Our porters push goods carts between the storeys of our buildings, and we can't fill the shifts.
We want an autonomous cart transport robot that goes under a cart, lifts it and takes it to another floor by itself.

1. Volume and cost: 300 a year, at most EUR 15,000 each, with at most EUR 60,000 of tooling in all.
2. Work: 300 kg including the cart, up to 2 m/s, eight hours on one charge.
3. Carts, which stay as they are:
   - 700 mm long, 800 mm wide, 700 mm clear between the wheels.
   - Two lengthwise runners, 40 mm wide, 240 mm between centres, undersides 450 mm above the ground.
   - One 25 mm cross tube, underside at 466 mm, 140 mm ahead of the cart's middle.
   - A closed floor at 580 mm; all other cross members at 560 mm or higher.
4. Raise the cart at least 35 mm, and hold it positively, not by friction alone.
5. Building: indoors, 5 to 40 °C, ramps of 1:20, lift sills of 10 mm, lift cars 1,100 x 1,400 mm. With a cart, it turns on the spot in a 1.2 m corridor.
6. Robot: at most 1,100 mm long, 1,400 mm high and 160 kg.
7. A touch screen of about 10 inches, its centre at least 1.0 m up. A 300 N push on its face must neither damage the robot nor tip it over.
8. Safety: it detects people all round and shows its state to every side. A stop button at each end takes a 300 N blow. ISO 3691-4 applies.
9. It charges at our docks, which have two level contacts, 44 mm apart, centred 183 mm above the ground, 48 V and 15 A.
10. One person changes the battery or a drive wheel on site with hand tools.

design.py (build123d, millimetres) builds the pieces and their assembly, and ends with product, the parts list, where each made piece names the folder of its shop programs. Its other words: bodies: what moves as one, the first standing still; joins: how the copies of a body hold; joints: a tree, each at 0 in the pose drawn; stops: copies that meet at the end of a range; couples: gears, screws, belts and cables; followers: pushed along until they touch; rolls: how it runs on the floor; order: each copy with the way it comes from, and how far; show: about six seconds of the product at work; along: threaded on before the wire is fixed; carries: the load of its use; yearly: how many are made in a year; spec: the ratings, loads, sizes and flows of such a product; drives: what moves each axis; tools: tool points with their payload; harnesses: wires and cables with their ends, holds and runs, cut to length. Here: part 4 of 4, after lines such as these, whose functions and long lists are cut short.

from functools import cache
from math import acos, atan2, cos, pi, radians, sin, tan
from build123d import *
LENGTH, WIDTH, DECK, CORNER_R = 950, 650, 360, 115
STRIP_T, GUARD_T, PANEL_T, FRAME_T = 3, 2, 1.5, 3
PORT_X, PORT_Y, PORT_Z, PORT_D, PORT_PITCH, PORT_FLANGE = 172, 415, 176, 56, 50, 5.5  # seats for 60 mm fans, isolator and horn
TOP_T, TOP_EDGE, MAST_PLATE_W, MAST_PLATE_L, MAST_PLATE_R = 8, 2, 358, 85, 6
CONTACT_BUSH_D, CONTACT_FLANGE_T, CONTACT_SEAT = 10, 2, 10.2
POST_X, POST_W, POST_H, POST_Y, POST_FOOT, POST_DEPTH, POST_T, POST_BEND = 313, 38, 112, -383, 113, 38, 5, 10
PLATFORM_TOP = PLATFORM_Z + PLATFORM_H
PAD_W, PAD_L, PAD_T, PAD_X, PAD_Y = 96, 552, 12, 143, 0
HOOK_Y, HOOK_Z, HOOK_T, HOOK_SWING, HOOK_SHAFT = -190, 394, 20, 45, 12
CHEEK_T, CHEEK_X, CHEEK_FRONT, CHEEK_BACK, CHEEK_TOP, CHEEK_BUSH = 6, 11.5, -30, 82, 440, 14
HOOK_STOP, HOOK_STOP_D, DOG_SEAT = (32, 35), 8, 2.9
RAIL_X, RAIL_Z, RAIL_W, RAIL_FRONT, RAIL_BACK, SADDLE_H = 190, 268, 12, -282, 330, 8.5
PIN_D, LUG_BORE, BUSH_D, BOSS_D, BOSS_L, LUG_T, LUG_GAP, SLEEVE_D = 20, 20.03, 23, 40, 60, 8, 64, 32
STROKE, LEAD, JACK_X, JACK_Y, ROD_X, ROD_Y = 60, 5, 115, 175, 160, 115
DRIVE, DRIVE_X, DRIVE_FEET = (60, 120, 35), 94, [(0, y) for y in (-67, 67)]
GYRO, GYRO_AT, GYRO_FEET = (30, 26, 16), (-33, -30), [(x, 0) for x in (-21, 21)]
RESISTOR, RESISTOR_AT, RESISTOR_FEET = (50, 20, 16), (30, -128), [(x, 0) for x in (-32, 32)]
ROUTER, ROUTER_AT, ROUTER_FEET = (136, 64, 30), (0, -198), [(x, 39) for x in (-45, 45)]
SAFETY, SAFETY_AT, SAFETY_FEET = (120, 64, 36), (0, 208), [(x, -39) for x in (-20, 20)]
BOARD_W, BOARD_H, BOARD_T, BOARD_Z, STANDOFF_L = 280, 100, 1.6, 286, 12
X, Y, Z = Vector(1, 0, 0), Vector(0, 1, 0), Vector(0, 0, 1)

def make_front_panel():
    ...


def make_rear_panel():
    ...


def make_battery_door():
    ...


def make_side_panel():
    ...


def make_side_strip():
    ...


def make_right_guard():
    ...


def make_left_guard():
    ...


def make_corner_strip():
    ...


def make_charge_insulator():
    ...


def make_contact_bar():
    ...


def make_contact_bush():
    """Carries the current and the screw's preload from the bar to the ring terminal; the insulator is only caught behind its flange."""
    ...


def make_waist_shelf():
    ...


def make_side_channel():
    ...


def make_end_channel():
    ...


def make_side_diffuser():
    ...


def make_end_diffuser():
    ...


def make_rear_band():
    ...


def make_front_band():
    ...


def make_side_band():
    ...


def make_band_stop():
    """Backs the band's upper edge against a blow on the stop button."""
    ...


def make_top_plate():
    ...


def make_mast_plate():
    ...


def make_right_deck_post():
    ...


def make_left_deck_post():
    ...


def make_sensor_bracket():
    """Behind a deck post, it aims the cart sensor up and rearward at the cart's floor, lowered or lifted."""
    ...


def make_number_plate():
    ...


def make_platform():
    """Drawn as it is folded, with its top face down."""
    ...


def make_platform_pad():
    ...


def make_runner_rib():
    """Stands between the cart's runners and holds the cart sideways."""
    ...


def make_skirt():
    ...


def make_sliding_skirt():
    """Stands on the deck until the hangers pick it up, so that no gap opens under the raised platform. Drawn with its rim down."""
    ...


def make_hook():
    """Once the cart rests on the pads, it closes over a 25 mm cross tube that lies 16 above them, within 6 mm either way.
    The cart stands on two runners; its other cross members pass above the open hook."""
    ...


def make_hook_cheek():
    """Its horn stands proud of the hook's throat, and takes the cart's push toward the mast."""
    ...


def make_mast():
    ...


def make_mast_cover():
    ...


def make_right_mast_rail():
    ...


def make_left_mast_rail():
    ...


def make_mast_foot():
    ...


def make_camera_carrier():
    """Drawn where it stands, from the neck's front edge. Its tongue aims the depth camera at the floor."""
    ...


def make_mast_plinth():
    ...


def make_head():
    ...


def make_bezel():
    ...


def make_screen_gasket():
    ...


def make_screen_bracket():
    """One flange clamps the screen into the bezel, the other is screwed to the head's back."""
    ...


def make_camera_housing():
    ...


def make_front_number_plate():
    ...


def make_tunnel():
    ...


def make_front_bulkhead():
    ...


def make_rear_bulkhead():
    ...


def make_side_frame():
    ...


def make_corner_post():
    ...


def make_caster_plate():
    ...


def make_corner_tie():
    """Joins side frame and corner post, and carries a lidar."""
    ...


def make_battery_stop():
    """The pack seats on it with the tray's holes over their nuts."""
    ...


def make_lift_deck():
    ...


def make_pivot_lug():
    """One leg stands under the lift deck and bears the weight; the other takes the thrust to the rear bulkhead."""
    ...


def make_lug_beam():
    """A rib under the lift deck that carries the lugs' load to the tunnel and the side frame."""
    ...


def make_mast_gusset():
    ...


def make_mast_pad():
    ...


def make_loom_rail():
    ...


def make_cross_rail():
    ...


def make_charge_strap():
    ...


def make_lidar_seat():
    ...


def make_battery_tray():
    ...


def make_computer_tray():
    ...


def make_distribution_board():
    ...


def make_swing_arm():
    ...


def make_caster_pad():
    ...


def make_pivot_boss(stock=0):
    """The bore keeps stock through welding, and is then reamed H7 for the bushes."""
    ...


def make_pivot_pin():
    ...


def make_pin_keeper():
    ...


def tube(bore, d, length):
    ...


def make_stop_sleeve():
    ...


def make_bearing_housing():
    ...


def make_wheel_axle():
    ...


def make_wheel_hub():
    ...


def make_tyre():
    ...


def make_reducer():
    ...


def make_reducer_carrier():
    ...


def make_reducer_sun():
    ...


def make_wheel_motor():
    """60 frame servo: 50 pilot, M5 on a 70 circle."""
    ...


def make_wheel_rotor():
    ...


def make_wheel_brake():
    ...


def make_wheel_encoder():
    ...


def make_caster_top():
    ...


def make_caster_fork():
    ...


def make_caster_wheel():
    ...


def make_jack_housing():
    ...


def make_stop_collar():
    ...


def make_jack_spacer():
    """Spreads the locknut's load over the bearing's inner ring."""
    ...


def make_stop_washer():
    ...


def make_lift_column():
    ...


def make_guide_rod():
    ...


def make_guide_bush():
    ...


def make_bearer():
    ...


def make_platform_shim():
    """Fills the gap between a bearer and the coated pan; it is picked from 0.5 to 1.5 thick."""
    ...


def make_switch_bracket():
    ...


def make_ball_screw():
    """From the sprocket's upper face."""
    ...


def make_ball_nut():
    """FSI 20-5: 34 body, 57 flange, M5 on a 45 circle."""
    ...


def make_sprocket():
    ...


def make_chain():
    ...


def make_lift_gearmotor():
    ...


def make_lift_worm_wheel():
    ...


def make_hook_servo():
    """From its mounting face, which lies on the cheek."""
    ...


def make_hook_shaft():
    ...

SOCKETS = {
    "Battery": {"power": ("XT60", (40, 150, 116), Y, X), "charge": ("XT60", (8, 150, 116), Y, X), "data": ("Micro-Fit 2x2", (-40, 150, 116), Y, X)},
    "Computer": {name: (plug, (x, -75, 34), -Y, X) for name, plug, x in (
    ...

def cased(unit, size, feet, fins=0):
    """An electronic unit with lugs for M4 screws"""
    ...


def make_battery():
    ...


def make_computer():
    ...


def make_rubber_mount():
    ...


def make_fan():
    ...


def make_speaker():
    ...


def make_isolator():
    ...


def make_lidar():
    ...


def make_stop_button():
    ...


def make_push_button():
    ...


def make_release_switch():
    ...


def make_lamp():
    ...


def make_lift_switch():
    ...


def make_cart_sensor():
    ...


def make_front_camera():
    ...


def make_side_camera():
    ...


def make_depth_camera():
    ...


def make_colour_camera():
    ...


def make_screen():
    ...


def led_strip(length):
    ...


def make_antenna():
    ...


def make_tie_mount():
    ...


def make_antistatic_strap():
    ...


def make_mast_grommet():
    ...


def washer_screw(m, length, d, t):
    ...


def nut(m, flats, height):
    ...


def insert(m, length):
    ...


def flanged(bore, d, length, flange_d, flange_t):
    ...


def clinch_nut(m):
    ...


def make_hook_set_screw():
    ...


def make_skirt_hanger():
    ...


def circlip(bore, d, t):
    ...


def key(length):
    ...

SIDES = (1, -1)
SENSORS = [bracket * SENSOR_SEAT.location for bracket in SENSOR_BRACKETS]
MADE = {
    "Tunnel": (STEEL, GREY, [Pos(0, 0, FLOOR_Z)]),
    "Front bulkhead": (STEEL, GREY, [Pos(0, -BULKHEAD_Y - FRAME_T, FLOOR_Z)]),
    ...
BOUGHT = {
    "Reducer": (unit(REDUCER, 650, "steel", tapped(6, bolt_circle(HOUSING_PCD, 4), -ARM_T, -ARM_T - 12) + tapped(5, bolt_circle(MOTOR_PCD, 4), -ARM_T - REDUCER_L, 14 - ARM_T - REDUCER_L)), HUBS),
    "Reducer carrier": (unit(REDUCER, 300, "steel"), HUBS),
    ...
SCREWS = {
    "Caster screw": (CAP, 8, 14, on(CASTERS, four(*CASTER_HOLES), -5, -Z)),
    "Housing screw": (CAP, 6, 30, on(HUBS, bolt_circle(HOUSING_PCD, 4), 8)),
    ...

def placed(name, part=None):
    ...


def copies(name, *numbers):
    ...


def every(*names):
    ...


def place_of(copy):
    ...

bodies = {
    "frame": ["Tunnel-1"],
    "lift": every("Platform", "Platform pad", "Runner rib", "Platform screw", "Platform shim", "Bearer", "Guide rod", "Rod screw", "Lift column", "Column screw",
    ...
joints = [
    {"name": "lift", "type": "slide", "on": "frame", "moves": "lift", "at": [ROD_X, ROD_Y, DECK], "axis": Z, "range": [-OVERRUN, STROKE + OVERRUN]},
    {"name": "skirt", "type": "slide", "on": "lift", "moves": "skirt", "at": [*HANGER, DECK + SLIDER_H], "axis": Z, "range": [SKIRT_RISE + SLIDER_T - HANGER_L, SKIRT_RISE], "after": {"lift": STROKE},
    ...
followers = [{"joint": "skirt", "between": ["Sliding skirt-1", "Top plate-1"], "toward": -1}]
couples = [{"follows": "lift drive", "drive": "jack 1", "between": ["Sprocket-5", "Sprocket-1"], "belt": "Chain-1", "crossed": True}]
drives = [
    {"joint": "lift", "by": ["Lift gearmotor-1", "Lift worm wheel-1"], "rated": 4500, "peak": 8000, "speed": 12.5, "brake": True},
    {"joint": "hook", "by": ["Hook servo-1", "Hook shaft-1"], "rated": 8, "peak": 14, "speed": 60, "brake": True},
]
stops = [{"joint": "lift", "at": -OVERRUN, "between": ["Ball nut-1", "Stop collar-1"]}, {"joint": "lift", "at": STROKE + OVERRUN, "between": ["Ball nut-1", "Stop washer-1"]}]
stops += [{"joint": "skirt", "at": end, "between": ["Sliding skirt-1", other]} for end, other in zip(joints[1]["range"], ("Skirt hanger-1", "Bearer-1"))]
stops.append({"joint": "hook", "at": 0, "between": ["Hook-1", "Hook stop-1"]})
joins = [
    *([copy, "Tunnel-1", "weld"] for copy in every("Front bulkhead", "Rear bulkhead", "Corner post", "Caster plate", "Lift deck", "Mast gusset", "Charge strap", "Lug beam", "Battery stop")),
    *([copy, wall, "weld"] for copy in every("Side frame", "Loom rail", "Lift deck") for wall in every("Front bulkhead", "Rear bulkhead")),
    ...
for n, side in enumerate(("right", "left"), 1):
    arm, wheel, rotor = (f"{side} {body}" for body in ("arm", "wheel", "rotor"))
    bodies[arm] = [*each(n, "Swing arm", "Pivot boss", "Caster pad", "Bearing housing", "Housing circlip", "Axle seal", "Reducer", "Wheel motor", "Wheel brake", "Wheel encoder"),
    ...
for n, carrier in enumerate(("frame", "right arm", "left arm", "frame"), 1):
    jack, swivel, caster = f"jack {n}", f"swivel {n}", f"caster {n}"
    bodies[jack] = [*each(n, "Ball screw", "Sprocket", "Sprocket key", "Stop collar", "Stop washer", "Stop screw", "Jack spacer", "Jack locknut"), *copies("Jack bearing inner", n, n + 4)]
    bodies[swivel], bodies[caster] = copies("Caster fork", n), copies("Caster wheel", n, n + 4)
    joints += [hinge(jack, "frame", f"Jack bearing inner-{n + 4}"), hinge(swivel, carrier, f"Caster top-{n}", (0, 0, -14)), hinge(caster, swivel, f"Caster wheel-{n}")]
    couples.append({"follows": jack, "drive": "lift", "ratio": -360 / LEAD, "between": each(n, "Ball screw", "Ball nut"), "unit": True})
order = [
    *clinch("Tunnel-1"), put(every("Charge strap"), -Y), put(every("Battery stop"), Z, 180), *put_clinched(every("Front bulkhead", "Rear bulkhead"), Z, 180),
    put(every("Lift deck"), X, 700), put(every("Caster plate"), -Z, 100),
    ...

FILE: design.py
# ---------------------------------------------------------------- wiring
# 48 V, 21 A: battery, isolator, 30 A fuse on the board.
# Charging, 15 A: bars, 20 A fuse, two ideal diodes in series, the pack's charge port. The bars are dead off the dock, a flat pack charges, and the board measures both diodes.
# 48 V drives: DC relay K2 and precharge relay K1, held by the safety controller, which reads K2's mirror contact; 15 A to each servo drive, 10 A to the lift.
# 24 V: three 5 A converters on the board, each behind a 3 A fuse, with a resettable fuse on every branch.
#   Control, 2.7 A: computer, router (screen by PoE), safety controller and lidars.
#   Motion, 2.3 A: the safety outputs (wheel brakes, hook, relays), the drives' logic and the lift's brake.
#   Lights, 1.4 A: LED strips, lamp, sensors, and the modules for 12 V (fans, sounder) and 3.3 V (microcontroller). The cameras take 5 V from the computer's USB ports.
# Stop buttons and lidars reach the safety controller in two channels. It drops both torque-off lines of each drive, both poles of each wheel brake and the hook's supply, then K2.
# It reads both wheel encoders, the lift switches and the cart sensors, and selects the lidars' field by two antivalent pairs: fast, laden, slow or docking.
# The computer asks for the docking field by CAN (cart, charger, elevator), and gets it only under 0.3 m/s. The key switch opens the wheel brakes, with torque off, for pushing.
# CAN runs from the computer past the left drive, inertial sensor, safety controller, board, battery, right drive and lift to the hook; the two end units terminate it.

def plug(copy, socket, **more):
    kind, mouth, out, row = SOCKETS[copy.rpartition("-")[0]][socket]
    return wire_end(copy, kind, mouth, out, row, **more)


def wire_end(copy, kind, point, out, row, **more):
    plane = Plane(place_of(copy))
    return {"on": copy, "by": kind, "at": plane.from_local_coords(point), "out": plane.from_local_coords(out) - plane.origin, "row": plane.from_local_coords(row) - plane.origin, **more}


def header(ref):
    return {"board": "Distribution board-1", "ref": ref, "keyed": "colour sleeve and length"}


def mount_tie(n, r):
    plane = Plane(place_of(f"Tie mount-{n}"))
    return {"tie": f"Tie mount-{n}", "at": plane.from_local_coords((0, 0, SADDLE_H + r)), "along": plane.y_dir}


LEDS, CAN, TRACKS = ["RED", "GREEN", "BLUE"], ["CANH", "CANL"], {"SIN": "green", "SIN_N": "yellow", "COS": "white", "COS_N": "brown"}
COLOURS = {"+12V": "orange", "GND": "black", "RED": "pink", "GREEN": "green", "BLUE": "blue", "CANH": "yellow", "CANL": "green"}
M8_PINS = (1, 3, 4)  # supply, 0 V and output of a sensor's M8 plug, IEC 60947-5-2
# header: [(end, its first pin or all its pins, their nets, wire, amps)]; the header's pins follow in this order
HEADERS = {
    "J6": [("aux", 1, ["SAFETY_24V", "GND"], "AWG22", 0.5), ("computer", 1, ["COMPUTER_24V", "GND"], "AWG20", 1.6), ("router", 1, ["ROUTER_24V", "GND"], "AWG22", 0.6),
           ("aux", 3, ["OUTPUT_24V", "GND"], "AWG20", 1.6), ("control", 1, ["LOGIC_24V", "GND"], "AWG22", 0.15), ("gyro", 1, ["SENSOR_24V", "GND"], "AWG24", 0.05),
           ("cart", M8_PINS, ["CART_24V", "GND", "CART_L"], "AWG22", 0.05), ("aux", 5, [*CAN, "SAFE", "PRECHARGE", "MIRROR", "CART_R", "CART_L", "LIFT_LOW", "LIFT_HIGH"], "AWG24", 0.1)],
    "J7": [("side_led", 1, ["LEFT_24V", *LEDS], "AWG22", 0.2), ("end_led", 1, ["LEFT_24V", *LEDS], "AWG22", 0.2),
           ("front_fan", 1, ["+12V", "GND"], "AWG24", 0.15), ("rear_fan", 1, ["+12V", "GND"], "AWG24", 0.15),
           ("low", M8_PINS, ["SENSOR_24V", "GND", "LIFT_LOW"], "AWG22", 0.05), ("high", M8_PINS, ["SENSOR_24V", "GND", "LIFT_HIGH"], "AWG22", 0.05)],
    "J8": [("battery", 1, CAN, "AWG22", 0.1), ("control", 1, ["LOGIC_24V", "GND"], "AWG22", 0.15), ("lift", 1, ["LOGIC_24V", "GND"], "AWG22", 0.4),
           ("side_led", 1, ["RIGHT_24V", *LEDS], "AWG22", 0.2), ("end_led", 1, ["RIGHT_24V", *LEDS], "AWG22", 0.2),
           ("cart", M8_PINS, ["CART_24V", "GND", "CART_R"], "AWG22", 0.05), ("speaker", 1, ["+12V", "HORN"], "AWG24", 0.2), ("lamp", 1, ["RIGHT_24V", "LAMP"], "AWG22", 0.05)],
}
HEADER_NETS = {ref: [net for row in rows for net in row[2]] for ref, rows in HEADERS.items()}


def guard_pins(end):
    """The stop button and the lidar at the front or the rear."""
    return [("stop", 1, ["TEST_A", f"STOP_{end}A", "TEST_B", f"STOP_{end}B"], "AWG24", 0.1),
            ("lidar", 1, ["LIDAR_24V", "GND", f"FIELD_{end}A", f"FIELD_{end}B", *(f"SELECT_{end}{line}" for line in ("1", "1_N", "2", "2_N"))], "AWG24", 0.2)]


def side_pins(n, button):
    return [("button", 1, ["TEST_A", button], "AWG24", 0.1), ("control", 5, ["STO_A", "STO_B", f"M{n}_BRAKE", f"M{n}_BRAKE_RETURN"], "AWG24", 0.3)]


# the safety controller's sockets; on the right and the left one the encoder's tracks follow, and CAN leaves by the left one's last two pins
SAFETY_PINS = [guard_pins("F") + side_pins(1, "START"), side_pins(2, "RESET")]
MODULE_PINS = [("lift", 5, ["STO_A", "STO_B"], "AWG24", 0.1), ("hook", 1, ["HOOK_24V", "GND"], "AWG22 flex", 1)]
REAR_PINS = [*guard_pins("R"), ("release", 1, ["TEST_B", "RELEASE"], "AWG24", 0.1)]
BARE = ("eye", "usb", "net", "lidar_net", "plus", "minus", "low", "high", "motor_plug", "encoder_tie", "encoder_plug")  # runs to these have no braid
# free lengths between holds and ends
CUT_LENGTHS = {
    "Right loom": {"t0 t1": 145, "t1 t2": 81, "t2 t3": 61, "t3 t4": 91, "t4 t5": 101, "t5 t6": 91, "t6 t7": 91, "t2 wall": 130, "wall safety": 130, "t3 supply": 105, "t4 control": 108,
                   "t5 eye": 155, "t7 usb": 275, "t7 cart": 260, "t7 button": 260, "t7 lidar": 180, "t7 end_led": 158, "t1 side_led": 220, "J2 t1": 135, "J3 t0": 160, "J5 t0": 150, "J8 t0": 145,
                   "t0 shelf": 185, "shelf battery": 90, "t4 drive": 120, "drive loop": 150, "loop hook": 220, "t7 speaker": 210, "t7 stop": 300, "t7 lamp": 325, "t7 plus": 300,
                   "t7 minus": 315, "wall aux": 140, "drive lift": 61, "drive lift_supply": 75},
    "Left loom": {"t0 t1": 145, "t1 t2": 81, "t2 t3": 61, "t3 t4": 91, "t4 t5": 101, "t5 t6": 91, "t6 t7": 91, "t2 wall": 130, "wall safety": 130, "t3 control": 105, "t4 supply": 110,
                  "t5 eye": 155, "t7 usb": 280, "t7 cart": 260, "t7 button": 260, "t1 lidar": 215, "t1 end_led": 215, "t7 side_led": 180, "J4 t0": 130, "J7 t1": 155, "t1 stop": 320,
                  "t1 rear_fan": 245, "t7 front_fan": 230, "t1 lidar_net": 180, "t5 low": 160, "t5 high": 165, "t4 drive": 120, "drive gyro": 105, "t7 computer": 260, "t7 router": 230, "t7 net": 210,
                  "J6 t0": 105, "t1 release": 290, "t1 upper": 160, "upper aux": 130, "upper rear": 158},
    **{f"Motor leads {n}": {"motor motor_tie": 192, "motor_tie motor_plug": 29, "encoder encoder_tie": 192, "encoder_tie encoder_plug": 30} for n in (1, 2)},
    "Battery lead": {"pack y1": 73, "y1 in": 59, "y1 y2": 140, "out y2": 120, "y2 J1": 160, "charge y1": 115, "y2 J9": 100},
    "Resistor lead": {"a b": 75},
    "Mast loom": {"usb1 y": 205, "usb2 y": 205, "net y": 115, "y deck": 95, "deck m1": 150, "m1 m2": 121, "m2 m3": 121, "m3 m4": 121, "m4 depth": 105, "m4 colour": 110, "m4 screen": 395},
    "Computer link": {"a b": 190},
    "Front lidar link": {"a b": 255},
    "Front camera link": {"a b": 325},
    "Antenna lead 1": {"a b": 225},
    "Antenna lead 2": {"a b": 225},
}


def fan_out(source, rows, first=1):
    wires = []
    for end, pins, nets, size, amps in rows:
        for pin, net in enumerate(nets, pins) if isinstance(pins, int) else zip(pins, nets):
            wires.append([net, f"{source}.{first + len(wires)}", f"{end}.{pin}", f"{size} {COLOURS.get(net, 'red' if net.endswith('24V') else 'white')}", amps])
    return [wire for wire in wires if not wire[0].startswith("CAN")]


def can_bus(*stations):
    """Twisted pairs from each (end, its CANH pin) to the next."""
    return [{"kind": "2x0.14 twisted pair flex", "d": 3, "from": a, "to": b, "cores": [[net, str(i + k), str(j + k), COLOURS[net], 0.1] for k, net in enumerate(CAN)]}
            for (a, i), (b, j) in zip(stations, stations[1:])]


def power_pair(net, a, b, size, amps):
    return [[net, f"{a}.2", f"{b}.2", f"{size} silicone red", amps], ["GND", f"{a}.1", f"{b}.1", f"{size} silicone black", amps]]


def harness(name, after, ends, runs, holds=None, wires=(), cables=(), braided=False):
    lengths = CUT_LENGTHS.get(name, {})
    runs = [[a, lengths.get(f"{a} {rest[-1]}", 0), *rest] for a, *rest in runs]
    runs = [{"via": run, "cover": "braid"} if braided and run[-1] not in BARE else run for run in runs]
    return {"name": name, "after": after, "ends": ends, "holds": holds or {}, "runs": runs, "wires": wires, "cables": cables}


def ready_cable(kind, a, b):
    return {"kind": {"USB": "USB cable", "LAN": "Cat6 slim patch cable", "coax": "coax RG178"}[kind], "d": 1.8 if kind == "coax" else 3.8, "from": a, "to": b, "amps": 0.4}


def patch(name, kind, after, a, b, *points):
    return harness(name, after, {"a": a, "b": b}, [["a", *points, "b"]], cables=[ready_cable(kind, "a", "b")])


def loom(n):
    """One side's loom, tied along its rail. Points are given for the right side, mirrored for the left or turned half round."""
    s = SIDES[n - 1]
    side = ("right", "left")[n - 1]

    def mirrored(*points):
        return [(s * x, y, z) for x, y, z in points]

    def rotated(*points):
        return [(s * x, s * y, z) for x, y, z in points]

    z = RAIL_Z + FRAME_T + 8.5
    holds = {f"t{k}": {"tie": f"Loom rail-{n}", "at": [s * RAIL_X, y, z], "along": Y} for k, y in enumerate((240, 160, 100, 10, -90, -180, -270), 1)}
    holds["t0"] = {"tie": "Cross rail-1", "at": [s * 115, RAIL_BACK, z - 2], "along": X}
    holds |= {"wall": mount_tie(5 + n, 5.1), "drive": mount_tie(7 + n, 3.5)}
    near, far = ("t7", "t1")[::s]  # the ties at the lidar's corner, and at the other
    ends = {
        "safety": plug("Safety controller-1", side), "supply": plug(f"Servo drive-{n}", "supply"), "control": plug(f"Servo drive-{n}", "control"), "lidar": plug(f"Lidar-{n}", "power"),
        "stop": plug(f"Stop button-{n}", "pins", keyed="yellow sleeve"), "button": plug(f"Push button-{n}", "pins", keyed="grey sleeve"), "eye": plug(f"Side camera-{n}", "usb"), "usb": plug("Computer-1", side),
        "side_led": wire_end(f"Side LED strip-{n}", "solder", (325, 0, 2), X, Y), "end_led": wire_end(f"End LED strip-{n}", "solder", (175, 0, 2), X, Y),
        "cart": plug(f"Cart sensor-{n}", "pins", fitted_in_place=True, exit=-Plane(SENSORS[n - 1]).z_dir),  # an angled plug with screw terminals
        "aux": plug("Safety controller-1", ("module", "board")[n - 1]),
    }
    back, front = ("supply", "control")[::s]
    runs = [
        ["t0", *mirrored((170, 312, z)), "t1"], *([f"t{k}", f"t{k + 1}"] for k in range(1, 7)),
        ["t2", *mirrored((184, 205, 298), (168, 238, 308)), "wall"], ["wall", *mirrored((65, 236, 306)), "safety"],
        ["t3", *mirrored((176, 62, 266), (158, 46, 247)), back], ["t4", *mirrored((174, -24, 274), (158, -47, 247)), front],
        ["t5", *mirrored((196, -50, 294), (220, -10, 308)), "eye"], ["t7", *mirrored((170, -305, 274), (130, -318, 258), (98, -325, 200), (93, -320, 130)), "usb"],
        ["t7", *mirrored((200, -315, 300), (250, -342, 318), (295, -356, 338), (298, -357, 374)), "cart"],
        ["t7", *mirrored((165, -305, 295), (125, -318, 304), (70, -360, 322), (50, -410, 331)), "button"],
        [near, *rotated((194, -312, 268), (198, -340, 222), (212, -375, 208)), "lidar"],
        [near, *rotated((203, -335, 290), (211, -368, 268), (203, -389, 259)), "end_led"],
        [far, *rotated((204, 320, 284), (214, 362, 268), (232, 369, 260), (244, 352, 259)), "side_led"],
    ]
    wires = fan_out("safety", SAFETY_PINS[n - 1])
    tracks = [[f"M{n}_{net}", str(len(wires) + k), str(8 + k), colour, 0.1] for k, (net, colour) in enumerate(TRACKS.items(), 1)]
    cables = [ready_cable("USB", "eye", "usb"), {"kind": "4x0.14 screened twisted pair data cable", "d": 4.4, "from": "safety", "to": "control", "cores": tracks}]
    if s > 0:
        holds |= {"loop": mount_tie(5, 2.5), "shelf": mount_tie(12, 2)}
        ends |= {
            **{ref: header(ref) for ref in ("J2", "J3", "J5", "J8")}, "battery": plug("Battery-1", "data"), "lift": plug("Lift gearmotor-1", "control"), "lift_supply": plug("Lift gearmotor-1", "supply"),
            "hook": plug("Hook servo-1", "pins"), "speaker": plug("Speaker-1", "pins"), "lamp": plug("Lamp-1", "pins"),
            **{name: wire_end(f"Contact bush-{k}", "ring M5", (0, 0, CONTACT_FLANGE_T), X, Z) for name, k in (("minus", 1), ("plus", 2))},
        }
        runs += [
            ["J2", (140, 308, 278), (178, 295, 284), "t1"], ["J3", (15, 322, 308), "t0"], ["J5", (20, 318, 284), "t0"], ["J8", (25, 312, 262), (60, 324, 282), "t0"],
            ["t0", (60, 342, 278), (10, 342, 245), (-8, 348, 218), "shelf"], ["shelf", (-25, 408, 196), "battery"], ["wall", (95, 236, 308), (55, 212, 302), "aux"],
            ["t4", (178, -32, 274), (150, -48, 268), "drive"], ["drive", "lift"], ["drive", (90, -72, 266), "lift_supply"],
            ["drive", (94, -70, 274), (80, -108, 280), (50, -106, 287), "loop"], ["loop", (42, -25, 305), (42, -10, 345), (42, -55, 388), "hook"],
            ["t7", (182, -312, 262), (178, -350, 205), (176, -400, 180), "speaker"],
            ["t7", (165, -298, 290), (120, -308, 298), (30, -350, 318), (2, -400, 330), "stop"], ["t7", (165, -302, 292), (120, -312, 302), (40, -365, 322), (20, -408, 345), (8, -412, 385), "lamp"],
            ["t7", (168, -312, 280), (130, -326, 272), (106, -345, 230), (104, -400, 205), (92, -450, 205), "plus"],
            ["t7", (168, -314, 274), (130, -330, 262), (114, -345, 220), (110, -400, 168), (92, -450, 161), "minus"],
        ]
        wires += [*fan_out("J8", HEADERS["J8"]), *fan_out("aux", MODULE_PINS), *power_pair("RIGHT", "J3", "supply", "AWG16", 11), *power_pair("LIFT", "J5", "lift_supply", "AWG18", 5),
                  ["CHARGE", "J2.2", "plus.1", "AWG14 silicone red", 15], ["GND", "J2.1", "minus.1", "AWG14 silicone black", 15]]
        cables += can_bus(("J8", HEADER_NETS["J8"].index("CANH") + 1), ("battery", 1), ("control", 3), ("lift", 3), ("hook", 3))
    else:
        holds["upper"] = mount_tie(17, 5.4)
        ends |= {
            **{ref: header(ref) for ref in ("J4", "J6", "J7")}, "gyro": plug("Inertial sensor-1", "data"), "computer": plug("Computer-1", "power"),
            "router": plug("Router-1", "power", keyed="blue sleeve"), "lidar_net": plug("Lidar-2", "net"), "net": plug("Router-1", "rear"),
            "front_fan": plug("Fan-1", "pins"), "rear_fan": plug("Fan-2", "pins"), "rear": plug("Safety controller-1", "rear"),
            "release": plug("Release switch-1", "pins", keyed="white sleeve"),
            **{name: plug(f"Lift switch-{k}", "pins", keyed="numbered sleeve") for k, name in enumerate(("low", "high"), 1)},
        }
        runs += [
            ["J4", (-40, 322, 294), "t0"], ["J6", (-66, 318, 304), "t0"], ["J7", (-135, 312, 310), (-178, 295, 292), "t1"],
            ["t1", (-192, 214, 292), (-188, 210, 318), (-160, 230, 329), "upper"], ["upper", (-65, 236, 324), (-40, 210, 300), "aux"], ["upper", (-40, 240, 326), (-5, 220, 300), "rear"],
            ["t1", (-178, 306, 304), (-130, 355, 324), (-58, 400, 331), "release"],
            ["t1", (-178, 310, 300), (-120, 365, 318), (-20, 405, 330), "stop"], ["t1", (-174, 300, 272), (-170, 345, 222), (-172, 400, 206), "rear_fan"],
            ["t7", (-182, -312, 262), (-175, -345, 205), (-150, -362, 178), "front_fan"], ["t1", (-204, 295, 268), (-208, 330, 220), (-222, 355, 208), "lidar_net"],
            ["t5", (-174, -35, 284), (-162, 10, 262), "low"], ["t5", (-172, -20, 306), "high"],
            ["t4", (-178, -32, 274), (-150, -48, 268), "drive"], ["drive", (-55, -40, 274), "gyro"],
            ["t7", (-168, -298, 274), (-130, -305, 256), (-108, -305, 200), (-98, -302, 130), "computer"],
            ["t7", (-165, -298, 286), (-115, -298, 288), (-62, -265, 290), (-45, -228, 286), "router"], ["t7", (-165, -308, 280), (-110, -312, 268), (-62, -285, 245), "net"],
        ]
        wires += [*fan_out("J6", HEADERS["J6"]), *fan_out("J7", HEADERS["J7"]), *fan_out("rear", REAR_PINS), *power_pair("LEFT", "J4", "supply", "AWG16", 11)]
        cables += [ready_cable("LAN", "lidar_net", "net"), *can_bus(("J6", HEADER_NETS["J6"].index("CANH") + 1), ("aux", 5)),
                   *can_bus(("safety", 11), ("gyro", 3), ("control", 3), ("computer", 3))]
    return harness(f"{side.capitalize()} loom", "Channel screw-1", ends, runs, holds, wires, cables, braided=True)


def motor_leads(n):
    """Fine-stranded cores in braid, and the encoder's cable. Each rises in a half circle from the motor's gland to a tie in front of its plug."""
    s = SIDES[n - 1]
    ends, holds, runs = {}, {}, []
    for k, (name, y, r) in enumerate((("motor", -10, 3.6), ("encoder", 12, 2.7))):
        ends |= {name: wire_end(f"Wheel motor-{n}", "lead", (y, 43, -8), Z, X), f"{name}_plug": plug(f"Servo drive-{n}", name)}
        holds[f"{name}_tie"] = mount_tie(11 + 2 * n + k, r)
        runs += [[name, *((s * x, s * y, z) for x, z in ((196, 134), (214, 176), (200, 218))), f"{name}_tie"], [f"{name}_tie", f"{name}_plug"]]
    power = [("U", "AWG16 flex brown", 11), ("V", "AWG16 flex black", 11), ("W", "AWG16 flex grey", 11), ("BRAKE", "AWG22 flex red", 0.3), ("BRAKE_RETURN", "AWG22 flex blue", 0.3)]
    wires = [[f"M{n}_{net}", f"motor.{k}", f"motor_plug.{k}", size, amps] for k, (net, size, amps) in enumerate(power, 1)]
    signals = {"5V": "red", "0V": "black", **TRACKS, "Z": "grey", "Z_N": "pink"}
    cores = [[f"M{n}_{net}", str(k), str(k), colour, 0.1] for k, (net, colour) in enumerate(signals.items(), 1)]
    return harness(f"Motor leads {n}", "Chain-1", ends, runs, holds, wires, [{"kind": "8x0.14 screened robot cable", "d": 5.4, "from": "encoder", "to": "encoder_plug", "cores": cores}], braided=True)


harnesses = [
    loom(1), loom(2), motor_leads(1), motor_leads(2),
    harness("Battery lead", "Board screw-1",
            {"pack": plug("Battery-1", "power", keyed="red sleeve"), "charge": plug("Battery-1", "charge", keyed="yellow sleeve"), "J1": header("J1"), "J9": header("J9"),
             "in": wire_end("Isolator-1", "screw", (-23, 0, 28), -X, Y), "out": wire_end("Isolator-1", "screw", (6, 0, 34), Z, X)},
            [["pack", (60, 410, 176), "y1"], ["charge", (35, 420, 176), "y1"], ["y1", "in"], ["y1", (142, 405, 172), (141, 365, 170), "y2"], ["out", (160, 380, 168), (142, 356, 176), "y2"],
             ["y2", (139, 346, 290), (124, 320, 314), "J1"], ["y2", (136, 342, 242), (124, 318, 256), "J9"]],
            {"y1": {"at": [95, 418, PORT_Z], "along": X}, "y2": mount_tie(10, 5.4)},
            [["PACK", "pack.2", "in.1", "AWG12 silicone red", 24], ["VBAT", "out.1", "J1.2", "AWG12 silicone red", 24], ["GND", "pack.1", "J1.1", "AWG12 silicone black", 24],
             *power_pair("CHARGE_OUT", "J9", "charge", "AWG14", 15)]),
    harness("Resistor lead", "Chain-1", {"a": wire_end("Braking resistor-1", "lead", (25, 0, 12), X, Y), "b": plug("Servo drive-1", "resistor")}, [["a", (76, -110, 239), "b"]],
            wires=[[net, f"a.{k}", f"b.{k}", "AWG18 silicone white", 2] for k, net in enumerate(("CHOPPER", "CHOPPER_RETURN"), 1)]),
    harness("Mast loom", "Mast screw-6",
            {"usb1": plug("Computer-1", "depth"), "usb2": plug("Computer-1", "colour"), "net": plug("Router-1", "screen"),
             "depth": plug("Depth camera-1", "usb", exit=Y - Z), "colour": plug("Colour camera-1", "usb"), "screen": plug("Screen-1", "net")},
            [["usb1", (-42, -335, 150), "y"], ["usb2", (2, -335, 150), "y"], ["net", (15, -288, 238), (-12, -314, 250), "y"], ["y", (-20, -320, 325), "deck"], ["deck", (-20, -398, 338), (-22, -415, 378), "m1"], ["m1", "m2"], ["m2", "m3"], ["m3", "m4"],
             ["m4", (-29, -416, 850), "depth"], ["m4", (-6, -428, 850), "colour"], ["m4", (5, -412, 855), (45, -402, 930), (50, -415, 1020), (40, -445, 1090), "screen"]],
            {"y": {"at": [-20, -320, 280], "along": Z}, "deck": mount_tie(11, 4), **{f"m{k}": mount_tie(k, 4) for k in range(1, 5)}},
            cables=[ready_cable("USB", "usb1", "depth"), ready_cable("USB", "usb2", "colour"), ready_cable("LAN", "net", "screen")]),
    patch("Computer link", "LAN", "Board screw-1", plug("Computer-1", "net"), plug("Router-1", "net"), (-18, -318, 140), (-18, -300, 220)),
    patch("Front lidar link", "LAN", "Board screw-1", plug("Lidar-1", "net"), plug("Router-1", "front"), (205, -335, 212), (165, -300, 242), (130, -292, 250), (75, -285, 244)),
    patch("Front camera link", "USB", "Band screw-1", plug("Front camera-1", "usb"), plug("Computer-1", "front"), (88, -415, 304), (84, -360, 302), (74, -335, 250), (70, -325, 135)),
    *(patch(f"Antenna lead {n}", "coax", "Band screw-1", plug("Router-1", side), wire_end(f"Antenna-{n}", "lead", (-10 * s, 0, 3), -X * s, Y), (s * 180, -222, 248), (s * 207, -222, 272), (s * 218, -222, 301))
      for n, s, side in ((1, 1, "right"), (2, -1, "left"))),
]


if __name__ == "__main__":
    assembly = Compound(children=[
        *placed("Tunnel", make_tunnel()),  # Tunnel
        *placed("Front bulkhead", make_front_bulkhead()),  # Front bulkhead
        *placed("Rear bulkhead", make_rear_bulkhead()),  # Rear bulkhead
        *placed("Side frame", make_side_frame()),  # Side frame
        *placed("Corner post", make_corner_post()),  # Corner post
        *placed("Caster plate", make_caster_plate()),  # Caster plate
        *placed("Corner tie", make_corner_tie()),  # Corner tie
        *placed("Battery stop", make_battery_stop()),  # Battery stop
        *placed("Lift deck", make_lift_deck()),  # Lift deck
        *placed("Pivot lug", make_pivot_lug()),  # Pivot lug
        *placed("Lug beam", make_lug_beam()),  # Lug beam
        *placed("Mast gusset", make_mast_gusset()),  # Mast gusset
        *placed("Mast pad", make_mast_pad()),  # Mast pad
        *placed("Loom rail", make_loom_rail()),  # Loom rail
        *placed("Cross rail", make_cross_rail()),  # Cross rail
        *placed("Charge strap", make_charge_strap()),  # Charge strap
        *placed("Lidar seat", make_lidar_seat()),  # Lidar seat
        *placed("Battery tray", make_battery_tray()),  # Battery tray
        *placed("Computer tray", make_computer_tray()),  # Computer tray
        *placed("Distribution board", make_distribution_board()),  # Distribution board
        *placed("Swing arm", make_swing_arm()),  # Swing arm
        *placed("Pivot boss", make_pivot_boss()),  # Pivot boss
        *placed("Caster pad", make_caster_pad()),  # Caster pad
        *placed("Pivot pin", make_pivot_pin()),  # Pivot pin
        *placed("Pin keeper", make_pin_keeper()),  # Pin keeper
        *placed("Stop sleeve", make_stop_sleeve()),  # Stop sleeve
        *placed("Bearing housing", make_bearing_housing()),  # Bearing housing
        *placed("Wheel axle", make_wheel_axle()),  # Wheel axle
        *placed("Wheel hub", make_wheel_hub()),  # Wheel hub
        *placed("Tyre", make_tyre()),  # Tyre
        *placed("Jack housing", make_jack_housing()),  # Jack housing
        *placed("Stop collar", make_stop_collar()),  # Stop collar
        *placed("Jack spacer", make_jack_spacer()),  # Jack spacer
        *placed("Stop washer", make_stop_washer()),  # Stop washer
        *placed("Lift column", make_lift_column()),  # Lift column
        *placed("Guide rod", make_guide_rod()),  # Guide rod
        *placed("Guide bush", make_guide_bush()),  # Guide bush
        *placed("Bearer", make_bearer()),  # Bearer
        *placed("Platform shim", make_platform_shim()),  # Platform shim
        *placed("Switch bracket", make_switch_bracket()),  # Switch bracket
        *placed("Platform", make_platform()),  # Platform
        *placed("Platform pad", make_platform_pad()),  # Platform pad
        *placed("Runner rib", make_runner_rib()),  # Runner rib
        *placed("Skirt", make_skirt()),  # Skirt
        *placed("Sliding skirt", make_sliding_skirt()),  # Sliding skirt
        *placed("Band stop", make_band_stop()),  # Band stop
        *placed("Hook", make_hook()),  # Hook
        *placed("Hook cheek", make_hook_cheek()),  # Hook cheek
        *placed("Top plate", make_top_plate()),  # Top plate
        *placed("Mast plate", make_mast_plate()),  # Mast plate
        *placed("Right deck post", make_right_deck_post()),  # Right deck post
        *placed("Left deck post", make_left_deck_post()),  # Left deck post
        *placed("Front panel", make_front_panel()),  # Front panel
        *placed("Rear panel", make_rear_panel()),  # Rear panel
        *placed("Battery door", make_battery_door()),  # Battery door
        *placed("Side panel", make_side_panel()),  # Side panel
        *placed("Side strip", make_side_strip()),  # Side strip
        *placed("Right guard", make_right_guard()),  # Right guard
        *placed("Left guard", make_left_guard()),  # Left guard
        *placed("Corner strip", make_corner_strip()),  # Corner strip
        *placed("Number plate", make_number_plate()),  # Number plate
        *placed("Charge insulator", make_charge_insulator()),  # Charge insulator
        *placed("Contact bar", make_contact_bar()),  # Contact bar
        *placed("Contact bush", make_contact_bush()),  # Contact bush
        *placed("Waist shelf", make_waist_shelf()),  # Waist shelf
        *placed("Side channel", make_side_channel()),  # Side channel
        *placed("End channel", make_end_channel()),  # End channel
        *placed("End diffuser", make_end_diffuser()),  # End diffuser
        *placed("Side diffuser", make_side_diffuser()),  # Side diffuser
        *placed("Front band", make_front_band()),  # Front band
        *placed("Rear band", make_rear_band()),  # Rear band
        *placed("Side band", make_side_band()),  # Side band
        *placed("Mast", make_mast()),  # Mast
        *placed("Mast cover", make_mast_cover()),  # Mast cover
        *placed("Right mast rail", make_right_mast_rail()),  # Right mast rail
        *placed("Left mast rail", make_left_mast_rail()),  # Left mast rail
        *placed("Mast foot", make_mast_foot()),  # Mast foot
        *placed("Camera carrier", make_camera_carrier()),  # Camera carrier
        *placed("Mast plinth", make_mast_plinth()),  # Mast plinth
        *placed("Head", make_head()),  # Head
        *placed("Bezel", make_bezel()),  # Bezel
        *placed("Screen gasket", make_screen_gasket()),  # Screen gasket
        *placed("Screen bracket", make_screen_bracket()),  # Screen bracket
        *placed("Camera housing", make_camera_housing()),  # Camera housing
        *placed("Front number plate", make_front_number_plate()),  # Front number plate
        *placed("Sensor bracket", make_sensor_bracket()),  # Sensor bracket
        *placed("Reducer", make_reducer()),  # Reducer
        *placed("Reducer carrier", make_reducer_carrier()),  # Reducer carrier
        *placed("Reducer sun", make_reducer_sun()),  # Reducer sun
        *placed("Wheel motor", make_wheel_motor()),  # Wheel motor
        *placed("Wheel rotor", make_wheel_rotor()),  # Wheel rotor
        *placed("Wheel brake", make_wheel_brake()),  # Wheel brake
        *placed("Wheel encoder", make_wheel_encoder()),  # Wheel encoder
        *placed("Axle key", key(25)),  # Axle key
        *placed("Wheel bearing outer", tube(32.1, 47, 12)),  # Wheel bearing outer
        *placed("Wheel bearing inner", tube(25, 32, 12)),  # Wheel bearing inner
        *placed("Housing circlip", circlip(42, 49.5, 1.75)),  # Housing circlip
        *placed("Axle circlip", circlip(23.9, 30, 1.2)),  # Axle circlip
        *placed("Axle seal", tube(30, 47, 7)),  # Axle seal
        *placed("Pivot bush", flanged(PIN_D + 0.06, BUSH_D + 0.06, 15, 30, 1.5)),  # Pivot bush
        *placed("Caster top", make_caster_top()),  # Caster top
        *placed("Caster fork", make_caster_fork()),  # Caster fork
        *placed("Caster wheel", make_caster_wheel()),  # Caster wheel
        *placed("Ball screw", make_ball_screw()),  # Ball screw
        *placed("Ball nut", make_ball_nut()),  # Ball nut
        *placed("Jack bearing outer", tube(21.5, 35, 11)),  # Jack bearing outer
        *placed("Jack bearing inner", tube(15, 21.4, 11)),  # Jack bearing inner
        *placed("Jack circlip", circlip(30, 37, 1.5)),  # Jack circlip
        *placed("Jack locknut", nut(12, 18, 6)),  # Jack locknut
        *placed("Sprocket", make_sprocket()),  # Sprocket
        *placed("Sprocket key", key(16)),  # Sprocket key
        *placed("Chain", make_chain()),  # Chain
        *placed("Lift gearmotor", make_lift_gearmotor()),  # Lift gearmotor
        *placed("Lift worm wheel", make_lift_worm_wheel()),  # Lift worm wheel
        *placed("Hook servo", make_hook_servo()),  # Hook servo
        *placed("Hook shaft", make_hook_shaft()),  # Hook shaft
        *placed("Hook bush", flanged(HOOK_SHAFT, CHEEK_BUSH + 0.05, CHEEK_T, 20, 1)),  # Hook bush
        *placed("Lift switch", make_lift_switch()),  # Lift switch
        *placed("Switch nut", nut(8, 13, 4)),  # Switch nut
        *placed("Battery", make_battery()),  # Battery
        *placed("Computer", make_computer()),  # Computer
        *placed("Rubber mount", make_rubber_mount()),  # Rubber mount
        *placed("Servo drive", cased("Servo drive", DRIVE, DRIVE_FEET, 6)),  # Servo drive
        *placed("Inertial sensor", cased("Inertial sensor", GYRO, GYRO_FEET)),  # Inertial sensor
        *placed("Braking resistor", cased("Braking resistor", RESISTOR, RESISTOR_FEET)),  # Braking resistor
        *placed("Router", cased("Router", ROUTER, ROUTER_FEET)),  # Router
        *placed("Safety controller", cased("Safety controller", SAFETY, SAFETY_FEET)),  # Safety controller
        *placed("Fan", make_fan()),  # Fan
        *placed("Speaker", make_speaker()),  # Speaker
        *placed("Isolator", make_isolator()),  # Isolator
        *placed("Lidar", make_lidar()),  # Lidar
        *placed("Stop button", make_stop_button()),  # Stop button
        *placed("Push button", make_push_button()),  # Push button
        *placed("Release switch", make_release_switch()),  # Release switch
        *placed("Button nut", nut(19, 22, 3)),  # Button nut
        *placed("Lamp", make_lamp()),  # Lamp
        *placed("Lamp nut", nut(16, 19, 3)),  # Lamp nut
        *placed("Cart sensor", make_cart_sensor()),  # Cart sensor
        *placed("Front camera", make_front_camera()),  # Front camera
        *placed("Side camera", make_side_camera()),  # Side camera
        *placed("Depth camera", make_depth_camera()),  # Depth camera
        *placed("Colour camera", make_colour_camera()),  # Colour camera
        *placed("Screen", make_screen()),  # Screen
        *placed("Side LED strip", led_strip(650)),  # Side LED strip
        *placed("End LED strip", led_strip(350)),  # End LED strip
        *placed("Antenna", make_antenna()),  # Antenna
        *placed("Tie mount", make_tie_mount()),  # Tie mount
        *placed("Antistatic strap", make_antistatic_strap()),  # Antistatic strap
        *placed("Mast grommet", make_mast_grommet()),  # Mast grommet
        *placed("Deck grommet", flanged(6.5, 9.3, POST_T + TOP_T, 12, 1.5)),  # Deck grommet
        *placed("Band nut", clinch_nut(4)),  # Band nut
        *placed("Side frame nut", clinch_nut(5)),  # Side frame nut
        *placed("Corner nut", clinch_nut(5)),  # Corner nut
        *placed("Door nut", clinch_nut(4)),  # Door nut
        *placed("Floor nut", clinch_nut(5)),  # Floor nut
        *placed("Bulkhead nut", clinch_nut(6)),  # Bulkhead nut
        *placed("Shelf nut", clinch_nut(4)),  # Shelf nut
        *placed("Rail nut", clinch_nut(4)),  # Rail nut
        *placed("Bracket nut", clinch_nut(4)),  # Bracket nut
        *placed("Hook stop", tube(0, HOOK_STOP_D, 35)),  # Hook stop
        *placed("Hook set screw", make_hook_set_screw()),  # Hook set screw
        *placed("Skirt hanger", make_skirt_hanger()),  # Skirt hanger
        *placed("Port grommet", flanged(PORT_D - 4, PORT_D + 0.4, 5, PORT_D + 6, 1.5)),  # Port grommet

        *placed("Board standoff", tube(3, 4.2, STANDOFF_L)),  # Board standoff
        *placed("Contact washer", tube(5.3, 11, 1.2)),  # Contact washer
        *placed("Contact nut", nut(5, 8, 4.7)),  # Contact nut
        *placed("Insulator washer", tube(6.4, 12, 1.6)),  # Insulator washer
        *placed("Column screw", washer_screw(5, 16, 10, 1)),  # Column screw
        *placed("Guide screw", washer_screw(4, 16, 9, 0.8)),  # Guide screw
        *placed("Head insert", insert(4, 8)),  # Head insert
        *placed("Bezel insert", insert(3, 6)),  # Bezel insert
        *placed("Camera insert", insert(3, 6)),  # Camera insert
        *placed("Caster screw"),  # Caster screw
        *placed("Housing screw"),  # Housing screw
        *placed("Motor screw"),  # Motor screw
        *placed("Wheel screw"),  # Wheel screw
        *placed("Keeper screw"),  # Keeper screw
        *placed("Jack screw"),  # Jack screw
        *placed("Ball nut screw"),  # Ball nut screw
        *placed("Stop screw"),  # Stop screw
        *placed("Rod screw"),  # Rod screw
        *placed("Top plate screw"),  # Top plate screw
        *placed("Platform screw"),  # Platform screw
        *placed("Hook servo screw"),  # Hook servo screw
        *placed("Post screw"),  # Post screw
        *placed("Sensor screw"),  # Sensor screw
        *placed("Unit screw"),  # Unit screw
        *placed("Port screw"),  # Port screw
        *placed("Board screw"),  # Board screw
        *placed("Battery screw"),  # Battery screw
        *placed("Antistatic screw"),  # Antistatic screw
        *placed("Tray screw"),  # Tray screw
        *placed("Computer screw"),  # Computer screw
        *placed("Mount screw"),  # Mount screw
        *placed("Lidar screw"),  # Lidar screw
        *placed("Lidar seat screw"),  # Lidar seat screw
        *placed("Contact screw"),  # Contact screw
        *placed("Insulator screw"),  # Insulator screw
        *placed("Channel screw"),  # Channel screw
        *placed("Band screw"),  # Band screw
        *placed("Band camera screw"),  # Band camera screw
        *placed("Mast screw"),  # Mast screw
        *placed("Cover screw"),  # Cover screw
        *placed("Neck screw"),  # Neck screw
        *placed("Band stop screw"),  # Band stop screw
        *placed("Bezel screw"),  # Bezel screw
        *placed("Head screw"),  # Head screw
        *placed("Carrier screw"),  # Carrier screw
        *placed("Mast camera screw"),  # Mast camera screw
        *placed("Guard screw"),  # Guard screw
        *placed("Corner strip screw"),  # Corner strip screw
        *placed("Side strip screw"),  # Side strip screw
        *placed("Door screw"),  # Door screw
    ])

product = {
    "name": "Cart transport robot with screen mast",
    "yearly": 300,
    "pieces": {
        **{name: {"folder": name.lower().replace(" ", "_"), "material": material, "finish": finish} for name, (material, finish, _) in MADE.items()},
        **{name: row[0] for name, row in BOUGHT.items()},
        **{name: {"bought": f"{standard} M{m}x{length}"} for name, (standard, m, length, _) in SCREWS.items()},
    },
    "bodies": bodies, "joins": joins, "joints": joints, "stops": stops, "couples": couples, "followers": followers, "drives": drives,
    "tools": [{"on": "Platform-1", "at": [0, 0, PLATFORM_TOP + PAD_T], "payload_kg": 300}],
    "carries": [{"on": every("Platform pad"), "newtons": 2950}],
    "rolls": {"along": [0, -1, 0], "wheels": [["right wheel", "Tyre-1"], ["left wheel", "Tyre-2"], *([f"caster {n}", *copies("Caster wheel", n, n + 4)] for n in range(1, 5))]},
    "harnesses": harnesses,
    "order": order,
    "show": [
        {"light": True, "seconds": 0.3},
        {"move": {"hook": HOOK_SWING, **{f"swivel {n}": 180 for n in range(1, 5)}}, "seconds": 0.8},
        {"move": {"roll": -500}, "seconds": 1.2},
        {"move": {"lift": STROKE / 3}, "seconds": 1.6},
        {"move": {"hook": 0}, "seconds": 0.6},
        {"move": {"lift": STROKE, **{f"swivel {n}": 0 for n in range(1, 5)}}, "seconds": 3.2},
        {"move": {"roll": 300}, "seconds": 1.4},
    ],
    "spec": {"size": [LENGTH, WIDTH, None], "grams": 124000, "volts": 48, "watts": 1000, "run_hours": 8},
}
